**Kick-off: six-axis collaborative robot arm with tool changer and gripper**

Our customers are small machining firms. They want an arm that stands beside people without a fence, loads machines, serves inspection and packs. One operator teaches it by hand. We plan 400 a year.

**Work**
- Its own gripper handles machined steel parts of up to 0.5 kg and 15 mm thick. It grips with 30 to 100 N and must not mark finished faces.
- Customers' own tools weigh up to 2.5 kg at the flange.
- Reach from the shoulder axis to the tool axis: at least 1,050 mm.
- The elbow bends at least 145° either way from straight. The base and the wrist axes turn at least 270° either way.
- Tools change without an operator, and stay on if air or power fails.

**Fits**
- Bench: four M8 threads on a 136 mm circle, and two 6 mm dowels on a 160 mm circle, 52° from a thread.
- The foot stays within a 200 mm circle, supply connector aside. The shoulder axis is 180 to 250 mm above the bench, to clear trays.
- Tool face: ISO 9409-1-50-4-M6.
- Our control box gives 48 V DC at up to 10 A and a two-wire bus through one cable. Two contactors in it cut the supply. Cells have air at 6 bar.

**Other needs**
- Two people lift it into place: at most 25 kg without bench mount and tooling.
- If the supply is cut at rest, the tool sinks no more than 20 mm at full reach.
- Coolant mist and dust: IP54 for the arm, not the tooling.
- ISO 10218-1 together with the control box.
- Factory cost, complete with gripper: €8,000 or less.

**Means**
We have CNC turning and milling, sheet cutting and bending, welding, painting and an electronics line. Suppliers cover castings, forgings, extrusions, plastic and rubber mouldings, gears, springs, heat treatment, grinding and plating.

**Design reasoning**

## What the shoulder has to lift

The gripper, changer and plates come to about 2.4 kg, an estimate to be weighed. With a 0.5 kg part that is 2.9 kg, more than a customer's 2.5 kg tool without the changer, so I size for 3 kg at the flange.

The worst case is the arm level at full stretch. At 1,200 mm the payload gives 3 × 9.81 × 1.2 = 35 Nm. The arm's own weight adds about 95 Nm, so J2 holds 130 Nm at rest. With the gripper pointing outward, the payload's centre lies about 1.3 m out, which adds 3 Nm. I allow 160 Nm while it accelerates. The first wrist joint, J4, holds 9 Nm and sees 19 Nm.

## Folding the elbow past the upper arm

The links are 567 and 522 mm between axes. The last wrist offset adds 111 mm, which makes 1,200 mm.

With both links in one plane, a 145° bend leaves 35° between them. Tubes of 86 and 76 mm would then overlap within 135 mm of the elbow. I set the links side by side, 148 mm apart. Their widest ends are 118 mm across, so 30 mm stays free and the elbow can turn 165° either way.

## One joint, in two sizes

| Choice | Option | Result |
|---|---|---|
| Gearing | Planetary | 3 arcmin of backlash is 1 mm at the hand |
| | **Strain wave, 100:1** | Hardly any backlash, short, room for a hollow shaft |
| Sizes | All six large | 1.6 kg more in each wrist drive adds about 53 Nm: J2 holds 183 Nm, its gear is rated 140 |
| | Six sizes | 400 of each piece and six sets of patterns |
| | **Three large, three small** | 1,200 of each, which serves the cost target |
| Cables | Outside | Wind round the joints over 270° |
| | **Through the joint** | 8 mm bore for a 5 mm harness |

J2's motor needs 130 / (100 × 0.67) = 1.94 Nm of its 2.1 Nm. Accelerating takes 2.4 Nm; the drive limits it to 2.7 Nm.

Each joint has its own drive board and two magnetic encoders, on the motor shaft and on the output. Their difference and the motor current show a collision.

## Holding the arm when the supply goes

A friction brake needs a wide disc and a strong coil. I use a sprung pin that drops between the ten teeth of a 2 mm steel ring, and a small solenoid that lifts it. The teeth are 4 mm wide, which leaves gaps of 7.6 mm for the 4 mm pin. It is short and cheap, but it has play.

At worst the shaft turns one tooth pitch, 36°, which is 0.36° at the joint. With J2, J3 and J4 together, the tool sinks 0.00628 × (1,200 + 633 + 111) = 12 mm before the pins catch. With the gripper pointing outward, its pads lie 1,394, 827 and 305 mm out from the three axes, measured level, and sink 0.00628 × (1,394 + 827 + 305) = 16 mm. Eight teeth would let them sink 20 mm, with nothing left for the pins' drop time and the rings' slip.

A rigid stop could break the gear. The ring is therefore clamped by a disc spring and slips at 1.7 Nm in a large joint. That is 170 Nm at the output, above the 160 Nm load. The gear's own losses can raise it to 170 / 0.67 = 254 Nm, which is over the gear's 204 Nm repeated peak but below the 369 Nm it takes for a moment. This assumes a friction of 0.15, so the friction must be measured.

## Seams that neither slip nor leak

Each neck fits over a rim and is held by radial M3 screws. In the large seams four 4 mm spring pins take the shear: 254 / (4 × 0.0475) = 1,337 N each, against about 5.6 kN in single shear. A rubber band covers the fasteners. A lip seal closes each turning gap, and a foam gasket each cap.

## A tool that stays on without air

An electromagnet would drop the tool when power fails, and a hand-locked coupling needs an operator. I use three balls that a spring-loaded piston drives under a hardened ring.

The spring pushes with 8.7 N/mm × 12.5 mm = 109 N. Behind the balls the piston has a 7° taper, so a hanging 30 N tool pushes it back with only 30 × tan 7° = 4 N. Held level, the tool's moment loads the balls with about 30 × 157 / 36 = 131 N, which pushes back with 16 N. Air at 6 bar on 671 mm² gives 403 N, against 161 N of spring when lifted. Two offset pins let a tool on one way only.

The flange's M6 screws and the changer's M5 screws lie 4.7 mm apart, too close for one plate. Two adapter plates separate them.

## Gripping without marking

One pinion drives two opposed racks, so both jaws move 9 mm and open 18 mm. The gear motor's 1 Nm on a 4.5 mm radius, shared by two racks, would give 111 N at each jaw, over the limit. The drive's current limit holds it to 40 N. Two pads at a friction of 0.15 then carry 12 N, against 4.9 N of weight. The pads are brass, softer than the steel parts.

## Materials and processes

| Pieces | Material | Process and what it asks |
|---|---|---|
| Base, housings, elbow, links | Aluminium A356 | Sand cast with cores; walls of 4.5 mm or more, stock on seats. Patterns cost far less than die-casting tools at 400 to 1,200 a year |
| Caps | Smoked polycarbonate | Injection moulded; draft; the status lamp shows through |
| Bands, gaskets | NBR, closed-cell foam | Moulded; die-cut |
| Riser, flanges, motor housings, hubs | Aluminium 6061 | Turned and drilled; related seats in one chucking |
| Adapter plates, gripper body, guide | Aluminium 6061 | Milled, the guide anodised; round inside corners |
| Changer halves, lid | Aluminium 7075 | Milled or turned, anodised |
| Piston, ball cage, lock ring, rails | Stainless 420 | Machined, hardened, ground |
| Shafts, pinion, racks, jaws | 42CrMo4 | Turned or milled; pinion teeth hobbed, rack teeth milled |
| Brake rings | Spring steel | Laser cut |
| Gripper cover | ABS | Injection moulded |

The upper arm tube, 86 mm with a 4.5 mm wall, sees 160,000 / 22,300 = 7 MPa in bending, against a yield of about 80 MPa as cast. Casting sets its wall, not strength.

Gear units, frameless motors, bearings, solenoids, encoder rings, seals, connectors, contact modules and the gripper's gear motor are bought.

## Order of assembly

1. Build each drive on the bench: motor, brake, gear unit, board.
2. Slide it into its housing from the output end and screw it down. Add the seal, output flange and cable tube.
3. Bolt the riser to the bench and the base to the riser. Another bench then needs only another riser.
4. Join the arm from the base outward, threading the harness and fitting the band at each seam.
5. Fit gaskets and caps.
6. Fit the plates and the changer, then the finished gripper.

## Check against the brief

| Target | Verdict |
|---|---|
| Part 0.5 kg | 0.6 kg is left after the tooling; to be weighed |
| Tool 2.5 kg | Gears and motors sized for 3 kg; castings, used as cast, to be load tested. On the changer only about 2 kg is left, tool half included, as its robot half and plates weigh about 1 kg: the buyer must say whether the 2.5 kg counts them in; if not, J2 needs a stronger drive |
| Part 15 mm thick, 30–100 N | 18 mm is met. Jaw friction takes part of the 40 N, so the current limit must be set by the force measured at the pads |
| Unmarked faces | To be tested |
| Reach 1,050 mm | Met: 1,200 mm |
| Elbow 145°, base and wrist 270° | Met: 165° and 360°; in some poses other joints must first swing clear. The harness's life, twisted a full turn in a 94 mm tube, is to be tested |
| Taught by hand | A button at the flange; the force needed to guide the arm is to be tested |
| Tool changes unaided, stays on | Stays on by spring and taper. Changing unaided is missed: it also needs an air valve and a tool stand. Both must be added, at extra cost; the valve must vent the cylinder when its current fails, and open only with the tool in the stand. Where the valve sits, and how it knows that the tool is in the stand, have to be worked out |
| Bench pattern, tool face | Met: four M8 holes on 136 mm, two 6 mm dowel holes on 160 mm, 52° from a screw; four M6 on 50 mm, 63 mm rim, 31.5 mm recess, 6 mm dowel hole |
| Foot in 200 mm, shoulder 180–250 mm | Met: 178 mm over the connector boss; 45 + 169 = 214 mm |
| 48 V, 10 A | Typical 200 W is 4.2 A; peaks to be tested. Two large motors at their rated 450 W would draw 19 A, so the drives need a shared limit of 480 W, still to be worked out |
| 25 kg | Estimated 20.6 kg; to be weighed |
| Sinks 20 mm | To be tested: 16 mm at the pads with the gripper pointing outward, 12 mm at the tool axis with the gripper hanging. The pins' drop time and the rings' slip add to it, and 20 − 16 = 4 mm is left for them; what they add, and whether the pins drop into the 7.6 mm gaps, must be tested |
| IP54 | To be tested, as is whether coolant crazes the polycarbonate caps at their screws; if so, they need another plastic |
| ISO 10218-1 | Not met until the second watch below is added, then to be tested; the second safety channel is the box's contactors, not the arm |
| €8,000 | Not costed; suppliers' quotes and our own hours must be added up before release |

Weak spots:
- J2's motor has only 8% in hand at rest, and about 6% with the gripper pointing outward, where its gear has 5%. All this rests on estimated weights and losses, so it stays open: the arm must be weighed and the motor's heat measured, and J2 enlarged if they fall short.
- Travel is limited by software, with no hard stops. This one can't stay so, as a faulty drive board could drive the arm past its limits, or into someone well within them: a second watch, independent of the drive boards, must open the box's contactors when a joint passes its limit, turns too fast or pushes too hard. How it reads the joints has to be worked out. Once it cuts the supply, only the brake pins stop the arm, so whether they catch it at full speed must be tested.
- The brakes have play, and the motor must back off slightly to free a loaded pin.
- The tooling uses up most of the payload.

The model that follows doesn't have the second watch, the air valve or the tool stand yet. Please don't put the arm to work beside people until the second watch is done, and both it and the brake rings have passed their tests. The valve and stand hold up only the tool changing.

design.py (build123d, millimetres) builds the pieces and their assembly, and ends with product, the parts list, where each made piece names the folder of its shop programs. Its other words: bodies: what moves as one, the first standing still; joins: how the copies of a body hold; joints: a tree, each at 0 in the pose drawn; stops: copies that meet at the end of a range; couples: gears, screws, belts and cables; springs: their two ends; cables: drawn only; order: each copy with the way it comes from, and how far; show: about six seconds of the product at work; stands: false if it is held, hung or bolted down; mounted: what a wall, door or bench holds; carries: the load of its use; yearly: how many are made in a year; spec: the ratings, loads, sizes and flows of such a product. Part 1 of 3:

FILE: design.py
"""Six-axis collaborative arm with a ball-lock tool changer and an electric gripper."""
import math
from dataclasses import dataclass
from typing import NamedTuple

from build123d import *


# Arm
SHOULDER_H, UPPER_ARM, FOREARM = 169, 567, 522
SWING, LEAN, SLOPE, WRIST_TILT = 5, 8, 30, 2
ELBOW_TRAVEL, RATIO = 165, 100
GAP = 0.5  # between a housing and the neck that it turns
SEAM_SINK, HEAD_SINK = 7, 0.15  # countersink of the M3 seam screws, and their heads below the neck
SEAM_PIN_D, SEAM_PIN_L = 4, 16  # spring pins that keep the large seams from slipping
BAND_STRETCH = 0.978
MARK_L, MARK_DEPTH = 8, 0.5  # zero mark on each housing
BLEND = 8  # radius at a housing's mitre
ELBOW_BEND, ELBOW_SWELL, ELBOW_LEG = 62, 9, 77
UPPER_TUBE_R, FORE_TUBE_R, END_LAND, FLARE_R, DOME_R = 43, 38, 9, 22, 200
TUBE_WALL, CAP_WALL, CAP_FLOOR, WASHER_T = 4.5, 2.5, 2, 0.5
FOAM_T, GASKET, FOOT_R = 1.5, 1, 2.7  # the gasket free and squeezed, and the cap's feet that limit the squeeze

# Base and riser
BASE_R, RISER_H, SKIRT_H, CONE_H = 86.5, 45, 12, 61
BOLT_CIRCLE, POCKET_W, POCKET_FLOOR = 72, 23, 12
BASE_WALL, BENCH_CIRCLE, RISER_BORE, DOWEL_CIRCLE, DOWEL_ANGLE = 6, 68, 100, 80, 52
BOSS_X, BOSS_W, SOCKET_Z, DIMPLE_Z, DIMPLE_ANGLE = 87, 34, 30, 71, 225

# Drive, alike in all six joints; heights count from the motor bearing
COLLAR, WEB, PILOT_R, TUBE_BORE_R = 5, 1.5, 14, 4.75
SEAL_H, SEAL_T, LEAD_IN = 4, 3.5, 1  # the output's lip seal, and the length of the 30 degree chamfers that seals pass
TUBE_R, SHAFT_BORE_R, SHAFT_R, ROTOR_SEAT_R, TAIL_R, TAIL_Z, FLAT = 5, 5.5, 7.5, 8.75, 6.75, 24, 6.8
BEARING_R, BEARING_H, LIP_R, LIP_Z = 12, 5, 10.5, 7
BRAKE_Z, BRAKE_T, BRAKE_TEETH, BRAKE_ROOT, BRAKE_TIP, TOOTH_W = 8, 2, 10, 16, 20.5, 4
PIN_CIRCLE, PIN_ANGLE, PIN_D, PIN_LIFT = 18.5, 30, 4, 3
DISC_D, DISC_BORE = 31.5, 16.3  # the brake's disc spring
NUT_R, NUT_H, PLATE_Z, PLATE_T = 12.5, 5, 11.5, 4
BOARD_Z, BOARD_T, BOARD_BORE_R = 33.5, 1.6, 7
ENCODER_R, ENCODER_H, SENSOR_CIRCLE, SENSOR_H, SENSOR_GAP = 15, 1.5, 11.24, 0.9, 0.4  # nonius rings of 32 pole pairs, as the iC-MU reads them
HUB_Z, HUB_R, HUB_TOP, HUB_RECESS, SLEEVE_R, TUBE_BEARING_R = 17.5, 11.5, 43, 0.8, 6, 9.5
LEAD_ANGLE, FLUTE_D, FLUTE_DEPTH, FLUTE_L = -30, 10, 3.5, 19.5  # the motor's leads lie in a flute, below the motor housing's outside
HARNESS_D, CLIP_T, CLIP_H, CLIP_REACH = 5, 1, 7, 5.5

# Tool flange; its face is ISO 9409-1-50-4-M6
FLANGE_H, FACE_H, FACE_R, FACE_CIRCLE, RECESS_R = 39, 6, 31.5, 25, 15.75
PORT_Z, BUTTON_TRAVEL = -19, 1
CUP_Z, SPACER_H, TOOL_BOARD_R, TOOL_BOARD_CIRCLE, RELIEF_R = -25, 2, 31, 27, 20

# Tooling, top to bottom
ROBOT_PLATE_T, CHANGER_PLATE_T, LID_T, MASTER_H, TOOL_HALF_H, GRIPPER_PLATE_T = 11, 9, 3.5, 28, 18, 17.5
BODY_H, GUIDE_H, RAIL_H = 57, 17.5, 7
CHANGER_W, CHANGER_BACK, MODULE_W, MODULE_L, CHANGER_SCREWS = 72, -30, 80, 24, 21
GRIPPER_PLATE_W, GRIPPER_PLATE_L = 75, 102
BODY_X, BODY_W, GUIDE_L = (-35, 26.5), 28, 50
COVER_SIDE, COVER_D, COVER_FRONT, COVER_SEAM_X = 18, 33, (48, 21), -20
JAW_IN, JAW_T, JAW_W, JAW_L, STROKE = 14, 7, 9, 21, 9
FINGER_T, FINGER_W, FINGER_Z = 7, 14, (-3.5, -50.5)
PAD_T, PAD_W, PAD_H, PAD_Z = 6, 50, 33, -39.5

# Ball lock; heights count from the parting of the changer
PISTON_R, ROD_R, CAM_R, NOSE_R, NOSE_L, FLOOR_Z, PISTON_LIFT = 18, 10.5, 7.7, 16, 13.5, 5, 6
BALL_D, BALL_CIRCLE, BALL_Z, BALL_TRAVEL, RING_R, RING_Z = 8, 13.75, -7, 1.9, 22, (-12.5, -2.5)
LOCK_TAPER, RESERVE, RING_PRESS, CAGE_PRESS = 7, 3, 0.04, 0.03  # the locking taper's angle, the piston's spare travel (0.37 of pull-up), oversizes a side
CAGE_TOP, MOUTH_H, FLARE, LOCATOR_L, BUSH_D = 10, 4.7, 1.5, 12, 10
SEAL_W, SEAL_DEPTH = 2.65, 1.7  # groove for an O-ring of 2 mm cord
LID_R, LID_SPIGOT, PISTON_PLAY, AIR_X, AIR_Z = 35, 2, 0.03, 6, 10
SPRING_Z, SPRING_D, SPRING_WIRE, SPRING_FREE, SPRING_POCKET_R = -7.5, 12.4, 1.8, 46, 6.5

# Rack drive; heights count from the top of the rails
MODULE, PINION_TEETH, RACK_X, RACK_H, RACK_TEETH = 0.5, 18, (-4.5, 21), 4, 11
CHANNEL_W, CHANNEL_L, CARRIAGE_T, RAIL_L, STOP_T, JAW_RELIEF = 17.1, 47, 6, 47, 1.5, 0.3
RUNNER_X, FOOT_W, RABBET_H, JAW_PLAY = -11.9, 11.8, 2, 0.03
MOTOR_R, MOTOR_L, MOTOR_PILOT_R, PILOT_SEAT = 11, 46, 7, 2.2
GRIPPER_BOARD, GRIPPER_BOARD_Z, COVER_WALL = (44, 36), 12, 2


@dataclass(frozen=True)
class Size:
    """A joint size. The output face is z = 0, the cap is up, the branch points along x."""
    name: str
    r: float  # outside radius
    wall: float
    out: float  # output face to branch axis
    branch: float  # main axis to end of neck
    slant: float  # slanted face above the crossing of the axes
    neck: float  # length under the band, a little long to cover the countersinks
    band: float  # thickness
    cap: tuple  # sections: low end (u, w), high end (u, w), half width
    crown: float  # top of the dome above the last section but one
    screw: int
    seam_screws: int
    seam_pins: int
    gear_screws: int
    flange_screws: int
    rim: float
    rim_h: float
    seat: float  # bore for the gear unit
    shoulder: float
    gear_top: float
    gear_circle: float
    output_r: float
    output_circle: float
    motor_r: float
    stator_r: float
    rotor_r: float
    stator_h: float
    lengths: tuple  # seam, gear, flange and tie screws
    disc: tuple  # thickness, free and set height of the disc spring
    board_r: float
    pillar_circle: float
    phases: tuple  # the middle one of the motor's pads (x, y), their pitch, a lead's diameter

    @property
    def bearing_z(self):
        return self.gear_top + self.stator_h + 3

    @property
    def nut_z(self):
        return BRAKE_Z + BRAKE_T + self.disc[2]


LARGE = Size("Large", 59, 5, 76, 71.5, 24, 8, 3, ((-37, 28, 63.5, 7, 51), (-8, 55, 61, 14, 40), (-1.5, 62, 59.5, 21, 36)), 3,
             4, 12, 4, 12, 16, 47.5, 10, 53.5, 28, 38, 49, 40, 34, 44, 38, 23.5, 35, (16, 16, 14, 60), (0.8, 1.85, 1.1), 39, 33, (19.5, 2, 6, 1.8))
SMALL = Size("Small", 42, 4.5, 57, 53.5, 6, 7.5, 2.5, ((-25.5, 27.5, 52, 10, 36.5), (2, 48, 50, 19, 28.5), (8, 52, 49, 26, 25)), 2.5,
             3, 6, 0, 6, 6, 33.5, 8.5, 36, 20, 26, 32.5, 28, 21, 28, 21.5, 13.5, 20, (10, 12, 12, 45), (0.5, 1.2, 0.75), 27, 23.5, (16.6, 0, 4.6, 1.3))
SIZES = [LARGE] * 3 + [SMALL] * 3
BASE_H = SHOULDER_H - LARGE.out - GAP
LEDGE = BALL_CIRCLE + BALL_Z + BALL_D / math.sqrt(2)  # r + z along the lock ring's cone
RELIEF_BORE_R = BALL_CIRCLE + BALL_D / 2 + 0.5
PINION_R = MODULE * PINION_TEETH / 2
TAN_30 = math.tan(math.radians(30))

# Thread: pitch, clearance hole, counterbore, head across, hex key
METRIC = {2: (0.4, 2.4, 4.3, 3.8, 1.5), 2.5: (0.45, 2.7, 4.8, 4.5, 2), 3: (0.5, 3.4, 6, 5.5, 2.5), 4: (0.7, 4.5, 7.5, 7, 3),
          5: (0.8, 5.5, 9.5, 8.5, 4), 6: (1, 6.6, 11, 10, 5), 8: (1.25, 9, 14.5, 13, 6)}
UP, DOWN = (Align.CENTER, Align.CENTER, Align.MIN), (Align.CENTER, Align.CENTER, Align.MAX)
FLIP, FRONT, LEFT, RIGHT = Rot(180, 0, 0), Rot(90, 0, 0), Rot(0, -90, 0), Rot(0, 90, 0)
X, Y, Z = Vector(1, 0, 0), Vector(0, 1, 0), Vector(0, 0, 1)


# ---------------------------------------------------------------- features

class Holes(NamedTuple):
    """Like holes. Each place lies at a mouth, with z pointing out of the metal."""
    kind: str  # drill, flat, ream or tap
    places: list
    d: float
    depth: float
    pitch: float = 0
    sink: float = 0


def tapped(places, m, depth, pitch=0):
    return Holes("tap", places, m, depth, pitch or METRIC[m][0])


def clear(places, m, depth):
    return Holes("drill", places, METRIC[m][1], depth)


def counterbored(places, m, head_depth, depth):
    return [clear(places, m, depth), Holes("flat", places, METRIC[m][2], head_depth)]


def drill(holes):
    """Cuts holes in the part being built. A tap drill goes three pitches past its thread."""
    for kind, places, d, depth, pitch, sink in holes:
        mouth = [(0, 1), (sink / 2 + 1, 1), (d / 2, (d - sink) / 2)] if sink else [(0, 0), (d / 2, 0)]
        core, end = (d - pitch) / 2, depth + 3 * pitch
        with Locations(places):
            add(turned(*mouth, (d / 2, -depth), *[(core, -depth), (core, -end)] * (kind == "tap"), (0, -end - 0.6 * core * (kind != "flat"))), mode=Mode.SUBTRACT)


def circle(r, count, z=0, start=0):
    return [Rot(0, 0, start + 360 * k / count) * Pos(r, 0, z) for k in range(count)]


def corners(x, y, z=0):
    return [Pos(i * x, j * y, z) for i, j in ((1, 1), (-1, 1), (-1, -1), (1, -1))]


def facing(places, turn):
    return [p * turn for p in places]


def sunk(places, depth):
    return facing(places, Pos(0, 0, -depth))


def frame(origin, z, x):
    return Location(Plane(origin, x_dir=x, z_dir=z))


def turned(*profile):
    """Revolved about z from corners (r, z); (r, z, chamfer or fillet, size) breaks that corner."""
    with BuildPart() as part:
        with BuildSketch(Plane.XZ) as section:
            Polygon(*[c[:2] for c in profile], align=None)
            for r, z, how, size in (c for c in profile if len(c) == 4):
                how(section.vertices().sort_by_distance((r, z))[0], size)
        revolve(axis=Axis.Z)
    return part.part


def ring(inner, outer, z0, z1):
    return turned((inner, z0), (outer, z0), (outer, z1), (inner, z1))


def seal_groove(bore_r, z):
    return ring(bore_r - SEAL_DEPTH, bore_r + 1, z - SEAL_W / 2, z + SEAL_W / 2)


def slab(outline, z0, z1, plane=Plane.XY):
    """Extruded from corners (x, y); (x, y, radius) rounds that corner."""
    with BuildPart() as part:
        with BuildSketch(plane.offset(z0)) as section:
            Polygon(*[c[:2] for c in outline], align=None)
            for x, y, radius in (c for c in outline if len(c) == 3):
                fillet(section.vertices().sort_by_distance((x, y))[0], radius)
        extrude(amount=z1 - z0, dir=plane.z_dir)
    return part.part


def oblong(x0, x1, width, *radius):
    return [(x, y * width / 2, *radius) for x, y in ((x0, -1), (x1, -1), (x1, 1), (x0, 1))]


def mirrored(half):
    """An outline from its half at negative y."""
    return half + [(x, -y, *radius) for x, y, *radius in half[::-1]]


# ---------------------------------------------------------------- seams: a neck fits over a rim, a band hides the radial screws and pins

def seam_places(s, r):
    return facing(circle(r, s.seam_screws, -s.neck / 2, 180 / s.seam_screws), RIGHT)


def pin_places(s, r):
    return facing(circle(r, s.seam_pins, -s.neck / 2), RIGHT)


def pin_holes(s, neck, outer, inner):
    return [Holes("drill", [neck * p for p in pin_places(s, outer)], SEAM_PIN_D, outer - inner + 0.5)] if s.seam_pins else []


def neck_holes(s, neck):
    r = s.r - s.band
    return [Holes("drill", [neck * p for p in seam_places(s, r)], METRIC[3][1], r - s.rim + 0.5, sink=SEAM_SINK), *pin_holes(s, neck, r, s.rim)]


def rim_bore(s):
    return s.rim - 2 * s.screw


def rim_holes(s, neck):
    return [tapped([neck * p for p in seam_places(s, s.rim)], 3, s.rim - rim_bore(s) + 1.5), *pin_holes(s, neck, s.rim, rim_bore(s))]


def cut_neck(s, neck):
    add(neck * ring(s.r - s.band, s.r + 6, -s.neck, 1), mode=Mode.SUBTRACT)
    add(neck * ring(0, s.rim, -s.rim_h - 2.5, 1), mode=Mode.SUBTRACT)
    drill(neck_holes(s, neck))


def band(s):
    """Its bore is under size, so that it grips the neck."""
    bore = round(BAND_STRETCH * (s.r - s.band), 1)
    return turned((bore, -s.neck), (s.r, -s.neck, fillet, 0.6), (s.r, 0, fillet, 0.6), (bore, 0))


# ---------------------------------------------------------------- base

BASE_NECK, SOCKET = Pos(0, 0, BASE_H), Pos(BOSS_X, 0, SOCKET_Z) * RIGHT
BASE_BOLTS = circle(BOLT_CIRCLE, 4, POCKET_FLOOR, 45)
BOLT_HOLES = counterbored(sunk(BASE_BOLTS, -1.5), 8, 1.5, POCKET_FLOOR + 1.5)
SOCKET_HOLE = [tapped([SOCKET], 20, 28, 1.5)]
DIMPLE = [Holes("drill", [Rot(0, 0, DIMPLE_ANGLE) * Pos(LARGE.r + 1, 0, DIMPLE_Z) * RIGHT], 4, 1.5)]
BASE_DOWELS = circle(DOWEL_CIRCLE, 2, 0, DOWEL_ANGLE)
FOOT_HOLES = [Holes("ream", facing(BASE_DOWELS, FLIP), 6.03, 7)]  # under the base for the riser's dowels, and under the riser for the bench's
RISER_HOLES = [tapped(circle(BOLT_CIRCLE, 4, RISER_H, 45), 8, 20), *counterbored(circle(BENCH_CIRCLE, 4, RISER_H), 8, 25, RISER_H), Holes("ream", sunk(BASE_DOWELS, -RISER_H), 5.97, 6)]


def make_riser():
    with BuildPart() as riser:
        add(turned((RISER_BORE / 2, 0), (BASE_R, 0, chamfer, 1), (BASE_R, RISER_H, chamfer, 0.5), (RISER_BORE / 2, RISER_H)))
        drill(RISER_HOLES + FOOT_HOLES)
    return riser.part


def base_room():
    """Cored"""
    inner, bore = LARGE.r - BASE_WALL, LARGE.rim - 2
    with BuildPart() as room:
        add(turned((0, -5), (BASE_R - 9, -5), (BASE_R - 10, 14), (inner + 1, CONE_H - 3, fillet, 10), (inner, BASE_H - 20), (bore, BASE_H - 12), (bore - 1, BASE_H + 5), (0, BASE_H + 5)))
        with BuildSketch(Plane.XY.offset(-6)):
            with PolarLocations(BOLT_CIRCLE + 20, 4, 45):
                SlotCenterToCenter(40, POCKET_W + 2 * BASE_WALL - 4)
        extrude(amount=BASE_H, taper=-2.5, mode=Mode.SUBTRACT)
    return room.part


def base_outside(stock=0):
    """Drafted about z; stock lies on the foot, the neck and the boss."""
    r, top = LARGE.r, SOCKET_Z + BOSS_W / 2
    with BuildPart() as base:
        add(turned((0, -stock), (BASE_R + 0.03 * stock, -stock), (BASE_R - 0.3, SKIRT_H, fillet, 4), (r + 0.7, CONE_H, fillet, 14), (r - 0.03 * stock, BASE_H + stock), (0, BASE_H + stock)))
        for x, width, z in ((BOSS_X + 5, BOSS_W - 2, top - 2.5), (r - 7, BOSS_W + 14, top + 17)):
            with BuildSketch(Plane.YZ.offset(x)) as section:
                Polygon((-width / 2 - 1.5, -stock), (width / 2 + 1.5, -stock), (width / 2, z), (-width / 2, z), align=None)
                fillet(section.vertices().group_by(Axis.Y)[-1], 5)
        boss = loft(mode=Mode.PRIVATE)
        add(split(boss, Plane((BOSS_X + 1.4 * stock, 0, 0), z_dir=(1, 0, 0.012 * stock)), Keep.BOTTOM, mode=Mode.PRIVATE))
        with BuildSketch(Plane.XY.offset(POCKET_FLOOR + 1.5)):
            with PolarLocations(BOLT_CIRCLE + 20, 4, 45):
                SlotCenterToCenter(40, POCKET_W)
        extrude(amount=BASE_H, taper=-1.1, mode=Mode.SUBTRACT)
    return base.part


def make_base():
    with BuildPart() as base:
        add(base_outside())
        add(base_room(), mode=Mode.SUBTRACT)
        cut_neck(LARGE, BASE_NECK)
        drill(BOLT_HOLES + SOCKET_HOLE + DIMPLE + FOOT_HOLES)
    return base.part


# ---------------------------------------------------------------- housings, caps and elbow

def branch_neck(s):
    return frame((s.branch, 0, s.out), X, Z)


def slant_face(s, lift=0):
    """The seat of the cap: x runs up the slant, z points out of it."""
    return frame((-s.slant / 2, 0, s.out + s.slant / 2), Z - X, Z + X) * Pos(0, 0, lift)


def lens_size(s, lift=0):
    """Half length, half width and waist of the slanted face."""
    waist = (s.slant + lift * math.sqrt(2)) / 2
    return (s.r - waist) * math.sqrt(2), math.sqrt(s.r ** 2 - waist ** 2), waist / s.r


def lens(half_length, half_width, waist):
    """Two elliptic arcs with their corners smoothed; with no waist, an ellipse."""
    start = math.asin(waist)
    turns = [math.pi / 2 - (math.pi / 2 - start) * k / 4.5 for k in range(5)]
    quarter = [(half_length * (math.sin(t) - waist) / (1 - waist), half_width * math.cos(t) / math.cos(start)) for t in turns]
    half = quarter + [(-u, v) for u, v in quarter[::-1]]
    return Face(Wire(Edge.make_spline(half + [(u, -v) for u, v in half[-2:0:-1]], periodic=True, parameters=list(range(19)))))


def cap_screws(s):
    """On the slanted face, each with x toward the nearest wall."""
    length = lens_size(s)[0]
    u = round(0.3 * length)
    v = round(math.sqrt(s.r ** 2 - (s.slant / 2 + u / math.sqrt(2)) ** 2)) - 6.5
    return [Pos(11 - round(length), 0) * Rot(0, 0, 180), Pos(u, v) * Rot(0, 0, 70), Pos(u, -v) * Rot(0, 0, -70)]


def gear_screws(s, z):
    return circle(s.gear_circle, s.gear_screws, z, 180 / s.gear_screws)


def gear_holes(s):
    return [tapped(facing(gear_screws(s, s.shoulder), FLIP), s.screw, s.gear_top - s.shoulder)]


def way_top(s):
    """The bore for the motor runs on past the lowest lug."""
    return s.gear_top + s.rim_h + 4


def cap_holes(s):
    return [tapped([slant_face(s) * p for p in cap_screws(s)], 3, 5.5)]


def mitred(s, r):
    """A round L that runs on past both ends: its mitre ellipse is carried round a small blend."""
    with BuildPart() as body:
        sections = []
        for turn in (math.radians(a) for a in range(0, 91, 15)):
            centre = (BLEND * (1 - math.cos(turn)), 0, s.out - BLEND * (1 - math.sin(turn)))
            with BuildSketch(Plane(centre, x_dir=X - Z, z_dir=X + Z)) as section:
                Ellipse(r * math.sqrt(2), r)
            sections.append(section.sketch.face())
        loft()
        extrude(sections[0], 3 * s.r, -Z)
        extrude(sections[-1], 3 * s.r, X)
    return body.part


def housing_room(s):
    """The cored hollow between gear ring and neck, less the lugs for the cap screws."""
    with BuildPart() as room:
        add(mitred(s, s.r - s.wall))
        split(bisect_by=Plane.XY.offset(s.gear_top))
        split(bisect_by=Plane.YZ.offset(s.branch - s.rim_h - 1.5), keep=Keep.BOTTOM)
        with BuildSketch(Plane(slant_face(s, -8))):
            with Locations(facing(cap_screws(s), Pos(10, 0))):
                SlotCenterToCenter(20, 11)
        extrude(amount=12, mode=Mode.SUBTRACT)
    return room.part


def housing(s):
    with BuildPart() as body:
        add(mitred(s, s.r))
        split(bisect_by=Plane.XY)
        split(bisect_by=Plane.YZ.offset(s.branch), keep=Keep.BOTTOM)
        split(bisect_by=Plane(slant_face(s)), keep=Keep.BOTTOM)
        add(housing_room(s), mode=Mode.SUBTRACT)
        add(turned((0, 0), (s.seat + LEAD_IN * TAN_30, 0), (s.seat, LEAD_IN), (s.seat, s.shoulder), (s.motor_r + 0.5, s.shoulder), (s.motor_r + 0.5, way_top(s)), (0, way_top(s))), mode=Mode.SUBTRACT)
        cut_neck(s, branch_neck(s))
        add(slab([(MARK_DEPTH - s.r, 0), (MARK_DEPTH - s.r - 1, 1), (MARK_DEPTH - s.r - 1, -1)], 0, MARK_L), mode=Mode.SUBTRACT)
        drill(gear_holes(s) + cap_holes(s))
    return body.part

def cap_body(s, wall=0):
    """The cap's outside, or with a wall its inside. It stands on z = 0 and leaves the mould along z."""
    length, width, waist = lens_size(s, GASKET)
    with BuildPart() as body:
        for k, (u0, w0, u1, w1, half) in enumerate(((-length, 0, length, 0, width), *s.cap)):
            low, high = Vector(u0, 0, w0), Vector(u1, 0, w1)
            along = (high - low).normalized()
            low, high = low + along * wall * (1.4 if k == 0 else 1.1), high - along * wall * 1.1
            with BuildSketch(Plane((low + high) / 2, x_dir=along, z_dir=along.cross(Y))):
                add(lens((high - low).length / 2, half - wall * 1.05, waist * (1, 0.6, 0, 0)[k]))
            if k == 2:
                centre = (low + high) / 2 + along.cross(Y) * (s.crown - DOME_R)
        loft()
        with Locations(frame(centre, Y, -Z)):
            Sphere(DOME_R - wall, mode=Mode.INTERSECT)
        if not wall:
            fillet(body.faces().filter_by(GeomType.SPHERE).edges(), 2.5)
    return body.part

def cap_wells(s):
    with BuildPart() as wells:
        with Locations(cap_screws(s)):
            add(turned((0, -1), (1.7, -1), (1.7, CAP_FLOOR), (3.1, CAP_FLOOR), (4, 62), (0, 62)))
    return wells.part


def cap_bosses(s):
    with BuildPart() as bosses:
        with BuildSketch(Plane.XY.offset(-1)):
            with Locations(facing(cap_screws(s), Pos(10, 0))):
                SlotCenterToCenter(20, 9)
        extrude(amount=70, taper=-0.8)
    return bosses.part


def cap_feet(s):
    return [place * ring(1.7, FOOT_R, -GASKET, 0) for place in cap_screws(s)]


def cap(s):
    room, wells = cap_body(s, CAP_WALL), cap_wells(s)
    bosses = [(room & boss) - wells for boss in cap_bosses(s).solids()]
    gate = Pos(lens_size(s, GASKET)[0] - 0.4, 0) * Box(1, 4, 1, align=UP)  # a land where the gate is cut off
    return cap_body(s).cut(room, *wells.solids()).fuse(*bosses, glue=True) + [gate, *cap_feet(s)]


def gasket(s):
    length, width, waist = lens_size(s, GASKET / 2)
    with BuildPart() as seal:
        with BuildSketch():
            add(lens(length - 7, width - 4.5, waist))
            with Locations(facing(cap_screws(s), Pos(10, 0))):
                SlotCenterToCenter(20, 12, mode=Mode.SUBTRACT)
            with Locations(cap_screws(s)):
                Circle(FOOT_R + 0.05)
        openings = extrude(amount=FOAM_T, mode=Mode.PRIVATE)
        extrude(lens(length - 0.6, width - 0.2, waist), FOAM_T, Z)
        add(openings, mode=Mode.SUBTRACT)
    return seal.part


ELBOW_NECKS = frame((LARGE.branch, 0, 0), X, Z), Pos(0, 0, ELBOW_LEG)


def bend(r):
    """A quarter bend that swells outward in its middle, with a straight leg at each end."""
    with BuildPart() as body:
        sections = []
        for turn in (math.radians(a) for a in range(0, 91, 9)):
            outward, swell = -X * math.sin(turn) - Z * math.cos(turn), ELBOW_SWELL * math.sin(2 * turn) ** 2
            with BuildSketch(Plane((X + Z + outward) * ELBOW_BEND + outward * swell, x_dir=-outward, z_dir=outward.cross(Y))) as section:
                Ellipse(r + swell, r)
            sections.append(section.sketch.face())
        with BuildLine(Plane.XZ):
            CenterArc((ELBOW_BEND, ELBOW_BEND), ELBOW_BEND, -90, -90)
        sweep(multisection=True)
        extrude(sections[0], 30, X)
        extrude(sections[-1], 30, Z)
    return body.part


def elbow_room():
    with BuildPart() as room:
        add(bend(LARGE.r - LARGE.wall))
        for neck in ELBOW_NECKS:
            add(neck * ring(LARGE.rim - 2, LARGE.r, -LARGE.rim_h - 1, 30), mode=Mode.SUBTRACT)
    return room.part


def make_elbow():
    with BuildPart() as elbow:
        add(bend(LARGE.r))
        add(elbow_room(), mode=Mode.SUBTRACT)
        for neck in ELBOW_NECKS:
            split(bisect_by=Plane(neck), keep=Keep.BOTTOM)
            cut_neck(LARGE, neck)
    return elbow.part


# ---------------------------------------------------------------- links: a tube that flares to a rim at each end

UPPER_LINK = (LARGE, LARGE, UPPER_TUBE_R, UPPER_ARM - 2 * LARGE.branch)  # sizes of the ends, tube radius, length between the necks
FORE_LINK = (LARGE, SMALL, FORE_TUBE_R, FOREARM - ELBOW_LEG - SMALL.branch)


def end_outside(s, tube_r):
    return [(s.rim - 0.02, -s.rim_h, chamfer, 0.5), (s.rim - 0.02, 0), (s.r, 0, chamfer, 0.5), (s.r, END_LAND, fillet, 5),
            (tube_r, END_LAND + max(1.1 * (s.r - tube_r), 14), fillet, FLARE_R)]


def end_inside(s, tube_r):
    """Cored"""
    return [(rim_bore(s), -s.rim_h), (rim_bore(s), 4, fillet, 3), (s.r - 9, 9, fillet, 3), (tube_r - TUBE_WALL, END_LAND + max(s.r - tube_r, 12), fillet, 10)]


def both_ends(end, first, second, tube_r, length):
    return end(first, tube_r) + [(r, length - z, *edge) for r, z, *edge in end(second, tube_r)[::-1]]


def link_holes(first, second, tube_r, length):
    return rim_holes(first, Pos()) + rim_holes(second, Pos(0, 0, length) * FLIP)


def link(*sizes):
    with BuildPart() as tube:
        add(turned(*both_ends(end_outside, *sizes), *both_ends(end_inside, *sizes)[::-1]))
        drill(link_holes(*sizes))
    return tube.part


def make_upper_arm():
    return link(*UPPER_LINK)


def make_forearm():
    return link(*FORE_LINK)


# ---------------------------------------------------------------- drive

SOLENOID, BRAKE_PADS = Rot(0, 0, PIN_ANGLE) * Pos(PIN_CIRCLE, 0, 0), Rot(0, 0, PIN_ANGLE + 8) * Pos(24.5, 0) * Rot(0, 0, 90)
PLATE_TOP, BOARD_TOP, TUBE_BEARING_Z = PLATE_Z + PLATE_T, BOARD_Z + BOARD_T, TAIL_Z + 1
MOTOR_RING_Z, OUTPUT_RING_Z = BOARD_Z - SENSOR_H - SENSOR_GAP - ENCODER_H, BOARD_TOP + SENSOR_H + SENSOR_GAP
TUBE_TOP, TUBE_SEAT_R, COLLAR_FOOT = HUB_TOP + 0.5, TUBE_R - 0.015, COLLAR + 0.5 - SEAL_H
HUB_SCREWS = [Pos(HUB_R, 0, (HUB_Z + TAIL_Z) / 2) * RIGHT, Pos(SLEEVE_R + 3.5, 0, (OUTPUT_RING_Z + ENCODER_H + HUB_TOP) / 2) * RIGHT]
MOTOR_HUB_HOLES, OUTPUT_HUB_HOLES = ([tapped([place], 3, 6.2)] for place in HUB_SCREWS)


def pillars(s, z=0):
    return circle(s.pillar_circle, 3, z, 60)


def flange_screws(s, z):
    return facing(circle(s.output_circle, s.flange_screws, z), FLIP)


def tie_screws(s, z):
    return circle((s.motor_r + s.stator_r) / 2, 3, z)


def flange_holes(s):
    return [clear(flange_screws(s, -WEB), s.screw, WEB + COLLAR), *rim_holes(s, Pos(0, 0, -GAP))]


def output_flange(s):
    """Its shoulder stands clear of the housing's mouth; the lip seal runs on its hard-anodised collar."""
    shoulder, collar, end = s.seat - 0.6, s.seat - SEAL_T, -GAP - s.rim_h
    with BuildPart() as flange:
        add(turned((TUBE_BORE_R, -WEB), (rim_bore(s), -WEB), (rim_bore(s), end), (s.rim - 0.02, end, chamfer, 0.5), (s.rim - 0.02, -GAP), (shoulder, -GAP), (shoulder, COLLAR_FOOT),
                   (collar, COLLAR_FOOT), (collar, COLLAR - 0.8), (collar - 0.8 * TAN_30, COLLAR), (PILOT_R - 0.02, COLLAR), (PILOT_R - 0.02, COLLAR + 3, chamfer, 0.5), (TUBE_BORE_R, COLLAR + 3)))
        drill(flange_holes(s))
    return flange.part


def output_seal(s):
    """Pressed in against the gear case."""
    outer, lip, top = s.seat + 0.1, s.seat - SEAL_T, COLLAR + 1
    z = top - SEAL_H
    return turned((outer, z), (outer, top), (outer - 1, top), (outer - 1, z + 1), (lip + 1.2, z + 1), (lip + 0.6, z + 2.1), (lip - 0.15, z + 1.5), (lip + 0.7, z))


def cable_tube(s):
    """Its foot is pressed into the output flange, its top runs in a bearing and stands out of the encoder's hub, and both mouths are rounded for the harness."""
    foot, bore, seat, top = TUBE_BORE_R + 0.02, TUBE_R - 1, s.bearing_z + TAIL_Z, s.bearing_z + TUBE_TOP
    return turned((bore, -WEB, fillet, 0.4), (foot, -WEB, chamfer, 0.2), (foot, COLLAR + 3), (TUBE_R, COLLAR + 3), (TUBE_R, seat), (TUBE_SEAT_R, seat),
                  (TUBE_SEAT_R, top, chamfer, 0.2), (bore, top, fillet, 0.6))


def lead_exit(s):
    return Rot(0, 0, LEAD_ANGLE) * Pos(s.motor_r - FLUTE_DEPTH, 0, s.bearing_z - 4) * RIGHT


def flute(s, z=0):
    return Rot(0, 0, LEAD_ANGLE) * Pos(s.motor_r - FLUTE_DEPTH + FLUTE_D / 2, 0, z)


def make_lead_bush():
    return ring(2.1, 3.15, -2.5, 0)


def motor_holes(s):
    half = (s.bearing_z + PLATE_Z - s.gear_top) / 2
    return [clear(tie_screws(s, s.bearing_z + PLATE_Z) + facing(tie_screws(s, s.gear_top), FLIP), 3, half + 1),
            Holes("drill", sunk([lead_exit(s)], -1), 6, s.motor_r - s.stator_r - FLUTE_DEPTH + 1.5)]


def motor_housing(s):
    z = s.bearing_z
    with BuildPart() as shell:
        add(turned((s.stator_r, s.gear_top, chamfer, 0.3), (s.motor_r, s.gear_top), (s.motor_r, z + PLATE_Z), (s.stator_r, z + PLATE_Z), (s.stator_r, z + LIP_Z),
                   (LIP_R, z + LIP_Z), (LIP_R, z + BEARING_H), (BEARING_R + 0.015, z + BEARING_H), (BEARING_R + 0.015, z, chamfer, 0.3), (s.stator_r, z)))
        with Locations(flute(s, z + PLATE_Z)):
            Cylinder(FLUTE_D / 2, FLUTE_L, align=DOWN, mode=Mode.SUBTRACT)
        drill(motor_holes(s))
    return shell.part


def generator_z(s):
    return s.shoulder - 3.5


def shaft_nose(s):
    return generator_z(s) - NUT_H - 1


def shaft_threads(s):
    """M15 x 1 at each end, from its start to its run-out."""
    brake_nut = s.bearing_z + s.nut_z
    return (shaft_nose(s), generator_z(s) + 2), (brake_nut + NUT_H + 1, brake_nut - 2)


def shaft_blank(s):
    z, thread_end = s.bearing_z, shaft_threads(s)[1][0]
    return turned((SHAFT_BORE_R, shaft_nose(s)), (SHAFT_R, shaft_nose(s), chamfer, 0.7), (SHAFT_R, s.gear_top), (ROTOR_SEAT_R, s.gear_top, chamfer, 0.3), (ROTOR_SEAT_R, z),
                  (SHAFT_R, z), (SHAFT_R, thread_end - 0.75), (TAIL_R, thread_end), (TAIL_R, z + TAIL_Z, chamfer, 0.3), (SHAFT_BORE_R, z + TAIL_Z))


def motor_shaft(s):
    """A nut clamps the wave generator against its shoulder, and the flat on its nose backs that up."""
    with BuildPart() as shaft:
        add(shaft_blank(s))
        add(slab(oblong(FLAT, 10, 20), 0, s.gear_top - 0.5), mode=Mode.SUBTRACT)
    return shaft.part


def make_motor_encoder_hub():
    """Stops on the end of the motor shaft, and holds the cable tube's bearing."""
    bore, rim, seat = TAIL_R + 0.01, ENCODER_R + 0.03, TUBE_BEARING_R + 0.015
    with BuildPart() as hub:
        add(turned((bore, HUB_Z, chamfer, 0.3), (HUB_R, HUB_Z), (HUB_R, MOTOR_RING_Z - 1.7), (rim + 1, MOTOR_RING_Z - 1.7), (rim + 1, MOTOR_RING_Z + HUB_RECESS), (rim, MOTOR_RING_Z + HUB_RECESS),
                   (rim, MOTOR_RING_Z), (seat, MOTOR_RING_Z), (seat, TUBE_BEARING_Z), (TUBE_BEARING_R - 1.5, TUBE_BEARING_Z), (TUBE_BEARING_R - 1.5, TUBE_BEARING_Z - 0.3),
                   (SHAFT_BORE_R, TUBE_BEARING_Z - 0.3), (SHAFT_BORE_R, TAIL_Z), (bore, TAIL_Z)))
        drill(MOTOR_HUB_HOLES)
    return hub.part


def make_output_encoder_hub():
    """Its sleeve passes through the board and stops on the bearing, which sets the sensor's gap."""
    foot, back, boss = TUBE_BEARING_Z + BEARING_H, OUTPUT_RING_Z + ENCODER_H, HUB_SCREWS[1].position.X
    with BuildPart() as hub:
        add(turned((TUBE_R, foot), (SLEEVE_R, foot), (SLEEVE_R, back), (boss, back), (boss, HUB_TOP, fillet, 0.8), (TUBE_R, HUB_TOP, chamfer, 0.4)))
        drill(OUTPUT_HUB_HOLES)
    return hub.part


def make_brake_spacer():
    return ring(SHAFT_R + 0.05, 8.9, BEARING_H, BRAKE_Z)


def make_brake_ring():
    with BuildPart() as brake:
        with BuildSketch(Plane.XY.offset(BRAKE_Z)) as section:
            Circle(BRAKE_ROOT)
            with PolarLocations(BRAKE_TIP - 5, BRAKE_TEETH):
                RectangleRounded(10, TOOTH_W, 1)
            fillet([v for v in section.vertices() if abs(Vector(v.X, v.Y).length - BRAKE_ROOT) < 0.01 and abs(v.Y) > 1], 1)
            Circle(SHAFT_R + 0.1, mode=Mode.SUBTRACT)
        extrude(amount=BRAKE_T)
    return brake.part


def disc_spring(s):
    inner, outer, z, thickness = DISC_BORE / 2, DISC_D / 2, BRAKE_Z + BRAKE_T, s.disc[0]
    return turned((inner, s.nut_z - thickness), (outer - 0.8, z), (outer, z), (outer, z + thickness), (inner + 0.8, s.nut_z), (inner, s.nut_z))


def brake_plate_holes(s):
    return [tapped(sunk([SOLENOID], -PLATE_TOP), 8, PLATE_T + 2, 0.75), Holes("drill", pillars(s, PLATE_TOP), 4.2, PLATE_T + 1)]


def brake_plate(s):
    """Lies round the lock nut, so that the solenoid's nose guides the pin to just above the brake ring."""
    with BuildPart() as plate:
        with BuildSketch(Plane.XY.offset(PLATE_Z)):
            Circle(s.motor_r)
            Circle(NUT_R + 0.5, mode=Mode.SUBTRACT)
            with Locations(facing(tie_screws(s, 0), Pos(5, 0))):
                SlotCenterToCenter(10, METRIC[3][1], mode=Mode.SUBTRACT)
            with Locations(flute(s)):
                Circle(FLUTE_D / 2, mode=Mode.SUBTRACT)
        extrude(amount=PLATE_T)
        drill(brake_plate_holes(s))
    return plate.part


def round_board(r, bore, screws):
    with BuildPart() as board:
        with BuildSketch():
            Circle(r)
            if bore:
                Circle(bore, mode=Mode.SUBTRACT)
            with Locations(screws):
                Circle(1.6, mode=Mode.SUBTRACT)
        extrude(amount=BOARD_T)
    return board.part


def terminals(s):
    """For the harness from the cable tube and from the branch; their mouths face outward."""
    return [Rot(0, 0, angle) * Pos(s.board_r - 6, 0) * Rot(0, 0, 90) for angle in (135, -135)]


def clips(s):
    """One holds each harness ahead of its terminal; x points along the harness."""
    return [place * Rot(0, 0, turn) for place, turn in zip(pillars(s, BOARD_TOP)[::2], (90, -90))]


def phase_pads(s):
    return Pos(*s.phases[:2]) * Rot(0, 0, 90)


def drive_board(s):
    pitch, d = s.phases[2:]
    with BuildPart() as board:
        add(round_board(s.board_r, BOARD_BORE_R, pillars(s)))
        drill([Holes("drill", [phase_pads(s) * Pos(pitch * n, 0, BOARD_T) for n in (-1, 0, 1)], d, BOARD_T)])
    return board.part


def gear_case(s):
    """Circular spline and the outer race of the crossed roller bearing."""
    mid, wave = s.shoulder - 4, s.rotor_r + 0.1
    with BuildPart() as case:
        add(turned((s.output_r + 0.1, COLLAR + 1), (s.seat - 0.02, COLLAR + 1), (s.seat - 0.02, s.shoulder), (s.motor_r, s.shoulder), (s.motor_r, s.gear_top),
                   (s.stator_r - 0.02, s.gear_top), (s.stator_r - 0.02, s.gear_top + 1), (wave, s.gear_top + 1), (wave, mid + 0.1), (s.output_r + 0.1, mid + 0.1)))
        drill([*counterbored(facing(gear_screws(s, COLLAR + 1), FLIP), s.screw, gear_seat(s) - COLLAR - 1, s.shoulder), tie_threads(s)])
    return case.part


def gear_seat(s):
    return s.gear_top - 1 - s.lengths[1]


def tie_threads(s):
    return tapped(tie_screws(s, s.gear_top), 3, 8)


def output_threads(s):
    return tapped(flange_screws(s, COLLAR), s.screw, 2 * s.screw + 1)


def gear_output(s):
    """Flexspline boss and the inner race."""
    with BuildPart() as output:
        add(ring(PILOT_R, s.output_r, COLLAR, s.shoulder - 4))
        drill([output_threads(s)])
    return output.part


def wave_generator(s):
    with BuildPart() as hub:
        add(ring(SHAFT_R + 0.01, s.rotor_r, generator_z(s), s.gear_top))
        add(slab(oblong(FLAT + 0.02, 9, 8), generator_z(s), s.gear_top - 1))
    return hub.part


def stator(s):
    z0, z1, r = s.gear_top + 2, s.bearing_z - 1, s.stator_r - 0.02
    return turned((s.rotor_r + 0.5, z0), (r - 2, z0), (r - 2, z0 + 3), (r, z0 + 3), (r, z1 - 3), (r - 2, z1 - 3), (r - 2, z1), (s.rotor_r + 0.5, z1))


def rotor(s):
    return ring(ROTOR_SEAT_R + 0.025, s.rotor_r, s.gear_top + 4, s.bearing_z - 3)


def make_solenoid():
    top, bore = PLATE_TOP, PIN_D / 2 + 0.05
    return turned((bore, PLATE_Z), (4, PLATE_Z), (4, top), (6, top), (6, top + 12), (0, top + 12), (0, top + 4 + PIN_LIFT), (bore, top + 4 + PIN_LIFT))


def make_brake_pin():
    return ring(0, PIN_D / 2, BRAKE_Z, PLATE_TOP + 4)


def make_lock_nut():
    with BuildPart() as nut:
        add(ring(SHAFT_R, NUT_R, 0, NUT_H))
        with Locations(circle(NUT_R, 4)):
            Box(4, 4, NUT_H, align=UP, mode=Mode.SUBTRACT)
    return nut.part


def make_cable_clip():
    """A tab under a board screw, and an eye on a stem that grips the harness."""
    with BuildPart() as clip:
        add(ring(1.6, 3.5, 0, CLIP_T))
        add(slab([(3, 0), (4, 0), (CLIP_REACH + 1, CLIP_H - 3), (CLIP_REACH - 1, CLIP_H - 3), (3, CLIP_T)], -1.5, 1.5, Plane.XZ))
        add(Pos(CLIP_REACH, 0, CLIP_H) * RIGHT * ring(HARNESS_D / 2, HARNESS_D / 2 + 1, -1.5, 1.5))
    return clip.part


# ---------------------------------------------------------------- tool flange

FACE_THREADS = facing(circle(FACE_CIRCLE, 4, -FLANGE_H, 45), FLIP)
FACE_DOWEL = Pos(0, FACE_CIRCLE, 0)
TOOL_SOCKET, BUTTON = Pos(-SMALL.r, 0, PORT_Z) * LEFT, Pos(SMALL.r, 0, PORT_Z) * RIGHT
TOOL_BOARD_SCREWS, TOOL_BOARD_Z = circle(TOOL_BOARD_CIRCLE, 2, 0, 0), CUP_Z + SPACER_H
FACE_HOLES = [tapped(FACE_THREADS, 6, 8.8), Holes("ream", [Pos(0, 0, -FLANGE_H) * FACE_DOWEL * FLIP], 6, 7)]
SPOT_FACES = [Holes("flat", [port], 15, 1) for port in (TOOL_SOCKET, BUTTON)]
TOOL_FLANGE_HOLES = [tapped([TOOL_SOCKET, BUTTON], 8, 11, 1), tapped(sunk(TOOL_BOARD_SCREWS, -CUP_Z), 3, 6), *neck_holes(SMALL, Pos())]


def tool_flange_blank():
    s, step = SMALL, FACE_H - FLANGE_H
    return turned((0, CUP_Z - 2), (RELIEF_R, CUP_Z - 2), (RELIEF_R, CUP_Z), (s.rim, CUP_Z), (s.rim, 0), (s.r - s.band, 0), (s.r - s.band, -s.neck),
                  (s.r, -s.neck), (s.r, step + 8), (s.r - 2, step, chamfer, 1), (FACE_R, step), (FACE_R, -FLANGE_H, chamfer, 0.5),
                  (RECESS_R, -FLANGE_H, chamfer, 0.5), (RECESS_R, step), (0, step))


def make_tool_flange():
    with BuildPart() as flange:
        add(tool_flange_blank())
        drill(FACE_HOLES + SPOT_FACES + TOOL_FLANGE_HOLES)
    return flange.part


TOOL_BOARD_PLUGS = [Pos(0, 0), Pos(-13, -2) * Rot(0, 0, 90), Pos(13, 0) * Rot(0, 0, 90)]  # harness, socket, button


def make_tool_board():
    return round_board(TOOL_BOARD_R, 0, TOOL_BOARD_SCREWS)


# ---------------------------------------------------------------- adapter plates: each hangs from z = 0

def winged(left):
    return mirrored([(left, -44.5), (-25.5, -44.5), (-21, -40, 6), (39, -40), (45, -34)])


ROBOT_PLATE, CHANGER_PLATE = winged(-61), winged(-43)
GRIPPER_PLATE = [(-GRIPPER_PLATE_W / 2, -GRIPPER_PLATE_L / 2, 4), (11, -GRIPPER_PLATE_L / 2), (11, -31, 6.5), (25, -31, 6.5), (25, -GRIPPER_PLATE_L / 2),
                 *oblong(-GRIPPER_PLATE_W / 2, GRIPPER_PLATE_W / 2, GRIPPER_PLATE_L, 2)[1:]]
SPIGOT_H, FACE_SINK = 4, 6.2
FACE_SCREWS = facing(circle(FACE_CIRCLE, 4, -ROBOT_PLATE_T, 45), FLIP)
PLATE_SCREWS = corners(34, 29)
CHANGER_PLACES, BODY_PLACES = corners(CHANGER_SCREWS, CHANGER_SCREWS), corners(20, 5)
UPPER_DOWELS, LOWER_DOWELS = [Pos(26, -9), Pos(-26, 9)], [Pos(23, 10), Pos(-26, 10)]  # each pair stands out of both faces of its plate
ROBOT_PLATE_HOLES = [*counterbored(FACE_SCREWS, 6, FACE_SINK, ROBOT_PLATE_T), tapped(PLATE_SCREWS, 5, ROBOT_PLATE_T), Holes("ream", [FACE_DOWEL], 5.97, ROBOT_PLATE_T),
                     Holes("ream", UPPER_DOWELS, 4.03, ROBOT_PLATE_T)]
CHANGER_PLATE_HOLES = [*counterbored(facing(sunk(PLATE_SCREWS, CHANGER_PLATE_T), FLIP), 5, 5.5, CHANGER_PLATE_T), tapped(CHANGER_PLACES, 5, CHANGER_PLATE_T),
                       Holes("ream", UPPER_DOWELS, 3.97, CHANGER_PLATE_T)]

GRIPPER_PLATE_HOLES = [*counterbored(BODY_PLACES, 3, 8, GRIPPER_PLATE_T), tapped(CHANGER_PLACES, 5, GRIPPER_PLATE_T), Holes("ream", LOWER_DOWELS, 2.97, GRIPPER_PLATE_T)]


def plate(outline, thickness, holes):
    with BuildPart() as part:
        add(slab(outline, -thickness, 0))
        drill(holes)
    return part.part


def make_robot_plate():
    with BuildPart() as part:
        add(plate(ROBOT_PLATE, ROBOT_PLATE_T, ROBOT_PLATE_HOLES))
        Cylinder(RECESS_R - 0.02, SPIGOT_H, align=UP)
    return part.part


def make_changer_plate():
    return plate(CHANGER_PLATE, CHANGER_PLATE_T, CHANGER_PLATE_HOLES)

def make_gripper_plate():
    return plate(GRIPPER_PLATE, GRIPPER_PLATE_T, GRIPPER_PLATE_HOLES)


# ---------------------------------------------------------------- changer: z = 0 is its parting

CHANGER = mirrored([(CHANGER_BACK, -MODULE_W / 2), (-28.5, -MODULE_W / 2), (-24.5, -CHANGER_W / 2, 6), (CHANGER_W / 2, -CHANGER_W / 2, 2)])
LOCATORS = [Pos(-5, 28.5), Pos(-3, -29)]  # offset, so that a tool goes on one way only, and so long that a wrong one stops short of the balls
LID_SCREWS = circle(24.5, 2, MASTER_H, 68)
BALLS = facing(circle(BALL_CIRCLE, 3, BALL_Z), RIGHT)
AIR_PORT = Pos(AIR_X, -CHANGER_W / 2, AIR_Z) * FRONT
MODULE_SCREWS = (0, 30.5)


def side_ports(z_pair, z_third, z_right):
    front = [Pos(x, -CHANGER_W / 2, z) * FRONT for x, z in ((-12.5, z_pair), (12.5, z_pair), (25, z_third))]
    return tapped(front + [Pos(CHANGER_W / 2, 0, z_right) * RIGHT], 4, 5)


def module_screws(z, x=CHANGER_BACK):
    return [Pos(x, y, z) * LEFT for y in MODULE_SCREWS]


MASTER_HOLES = [*counterbored(facing(CHANGER_PLACES, FLIP), 5, 9.5, MASTER_H), Holes("ream", facing(LOCATORS, FLIP), 5.97, 6)]
MASTER_TOP_HOLES = [tapped(LID_SCREWS, 3, 17.5), Holes("ream", sunk(UPPER_DOWELS, -MASTER_H), 4.03, 7.5)]
MASTER_SIDE_HOLES = [side_ports(16, 9, 19), tapped(module_screws(MASTER_H / 2), 3, 5), tapped([AIR_PORT], 5, 7), Holes("drill", [AIR_PORT], 2, 20),
                     Holes("drill", [Pos(0, -CHANGER_W / 2, MASTER_H - 3.5) * FRONT], 1.5, 18.5)]  # the spring room's vent opens in the cylinder's mouth, beyond the seal's reach
BALL_HOLES = [Holes("drill", facing(sunk(BALLS, BALL_CIRCLE + NOSE_R), FLIP), d, depth)  # drilled from the far side, so that a lip keeps each ball in
              for d, depth in ((BALL_D + 0.1, 2 * NOSE_R - 0.7), (BALL_D - 0.3, 2 * NOSE_R + 0.5))]
TOOL_HALF_HOLES = [*counterbored(CHANGER_PLACES, 5, 8, TOOL_HALF_H), Holes("ream", LOCATORS, BUSH_D - 0.03, TOOL_HALF_H), Holes("ream", LOWER_DOWELS, 3.03, TOOL_HALF_H)]
TOOL_HALF_SIDE_HOLES = [side_ports(-9, -9, -12), tapped(module_screws(-TOOL_HALF_H / 2), 3, 5)]
LID_HOLES = [clear(sunk(CHANGER_PLACES, -MASTER_H - LID_T), 5, LID_T), clear(sunk(UPPER_DOWELS, -MASTER_H - LID_T), 4, LID_T),
             Holes("drill", sunk(LID_SCREWS, -LID_T), METRIC[3][1], LID_T, sink=SEAM_SINK)]


def make_robot_half():
    with BuildPart() as half:
        add(slab(CHANGER, 0, MASTER_H))
        add(turned((0, 0), (NOSE_R, 0), (NOSE_R, FLOOR_Z), (PISTON_R, FLOOR_Z), (PISTON_R, MASTER_H - MOUTH_H), (PISTON_R + MOUTH_H * TAN_30, MASTER_H), (0, MASTER_H)), mode=Mode.SUBTRACT)
        drill(MASTER_HOLES + MASTER_TOP_HOLES + MASTER_SIDE_HOLES)
    return half.part


def cage_blank():
    nose, seat, flange, boss = NOSE_R - 0.05, NOSE_R + CAGE_PRESS, PISTON_R - 0.3, ROD_R + 2.5
    return turned((ROD_R, -NOSE_L), (nose, -NOSE_L, chamfer, 1), (nose, 0), (seat, 0.5), (seat, FLOOR_Z), (flange, FLOOR_Z), (flange, FLOOR_Z + 2.5), (boss, FLOOR_Z + 2.5),
                  (boss, CAGE_TOP), (ROD_R + LEAD_IN * TAN_30, CAGE_TOP), (ROD_R, CAGE_TOP - LEAD_IN))


def make_ball_cage():
    """Hardened, and pressed in with sealant from above; air and the tool's weight draw its flange onto the cylinder's floor"""
    with BuildPart() as cage:
        add(cage_blank())
        drill(BALL_HOLES)
    return cage.part


def make_tool_half():
    mouth = NOSE_R + 0.5
    with BuildPart() as half:
        add(slab(CHANGER, -TOOL_HALF_H, 0))
        add(turned((0, -TOOL_HALF_H), (RING_R + LEAD_IN * TAN_30, -TOOL_HALF_H), (RING_R, LEAD_IN - TOOL_HALF_H), (RING_R, RING_Z[1]), (mouth, RING_Z[1]), (mouth, -FLARE), (mouth + FLARE, 0), (0, 0)),
            mode=Mode.SUBTRACT)
        drill(TOOL_HALF_HOLES + TOOL_HALF_SIDE_HOLES)
    return half.part


def make_locating_pin():
    return turned((0, 6), (3, 6, chamfer, 0.4), (3, 0), (2.995, 0), (2.995, 4 - LOCATOR_L), (1.5, -LOCATOR_L, fillet, 0.8), (0, -LOCATOR_L))


def make_diamond_pin():
    """Relieved along the line of the two pins, whose pitch therefore need not match the bushes'."""
    with BuildPart() as pin:
        add(make_locating_pin())
        for side in (1, -1):
            add(slab([(-4, 0.4 * side), (0, 2.4 * side), (4, 0.4 * side), (4, 4 * side), (-4, 4 * side)], -LOCATOR_L, 0), mode=Mode.SUBTRACT)
    return pin.part


def make_pin_bush():
    return turned((3.01, -10), (BUSH_D / 2, -10, chamfer, 0.5), (BUSH_D / 2, 0), (3.01, 0, fillet, 1))


def make_changer_lid():
    z = MASTER_H
    with BuildPart() as lid:
        add(turned((0, z - LID_SPIGOT), (PISTON_R, z - LID_SPIGOT, chamfer, 0.4), (PISTON_R, z), (LID_R, z), (LID_R, z + LID_T), (0, z + LID_T)))
        drill(LID_HOLES)
    return lid.part


PISTON_TOP, SPRING_L = MASTER_H - LID_SPIGOT - PISTON_LIFT, MASTER_H - LID_SPIGOT - SPRING_Z
PISTON_SEALS = ((PISTON_R, 15.8), (ROD_R, 1.8))  # bore radius and height of each O-ring
HEAD_Z, TAPER = CAGE_TOP + RESERVE, math.radians(LOCK_TAPER)
TAPER_R = BALL_CIRCLE - BALL_D / 2 / math.cos(TAPER)  # at the height of the balls
LOCK = [(TAPER_R - 2 * math.tan(TAPER), BALL_Z - 2), (ROD_R - PISTON_PLAY, BALL_Z + (ROD_R - PISTON_PLAY - TAPER_R) / math.tan(TAPER))]


def make_piston():
    """The cone drives the balls out; the slow taper above it takes up all play and locks them"""
    head, rod, end = PISTON_R - PISTON_PLAY, ROD_R - PISTON_PLAY, BALL_Z - 7
    with BuildPart() as piston:
        add(turned((0, end), (CAM_R, end, chamfer, 0.5), (CAM_R, end + 2), *LOCK, (rod, HEAD_Z),
                   (head, HEAD_Z, chamfer, 0.5), (head, PISTON_TOP), (SPRING_POCKET_R, PISTON_TOP), (SPRING_POCKET_R, SPRING_Z), (0, SPRING_Z)))
        for r, z in PISTON_SEALS:
            add(seal_groove(r, z), mode=Mode.SUBTRACT)
    return piston.part


def make_piston_spring():
    return ring(SPRING_D / 2 - SPRING_WIRE, SPRING_D / 2, 0, SPRING_L)
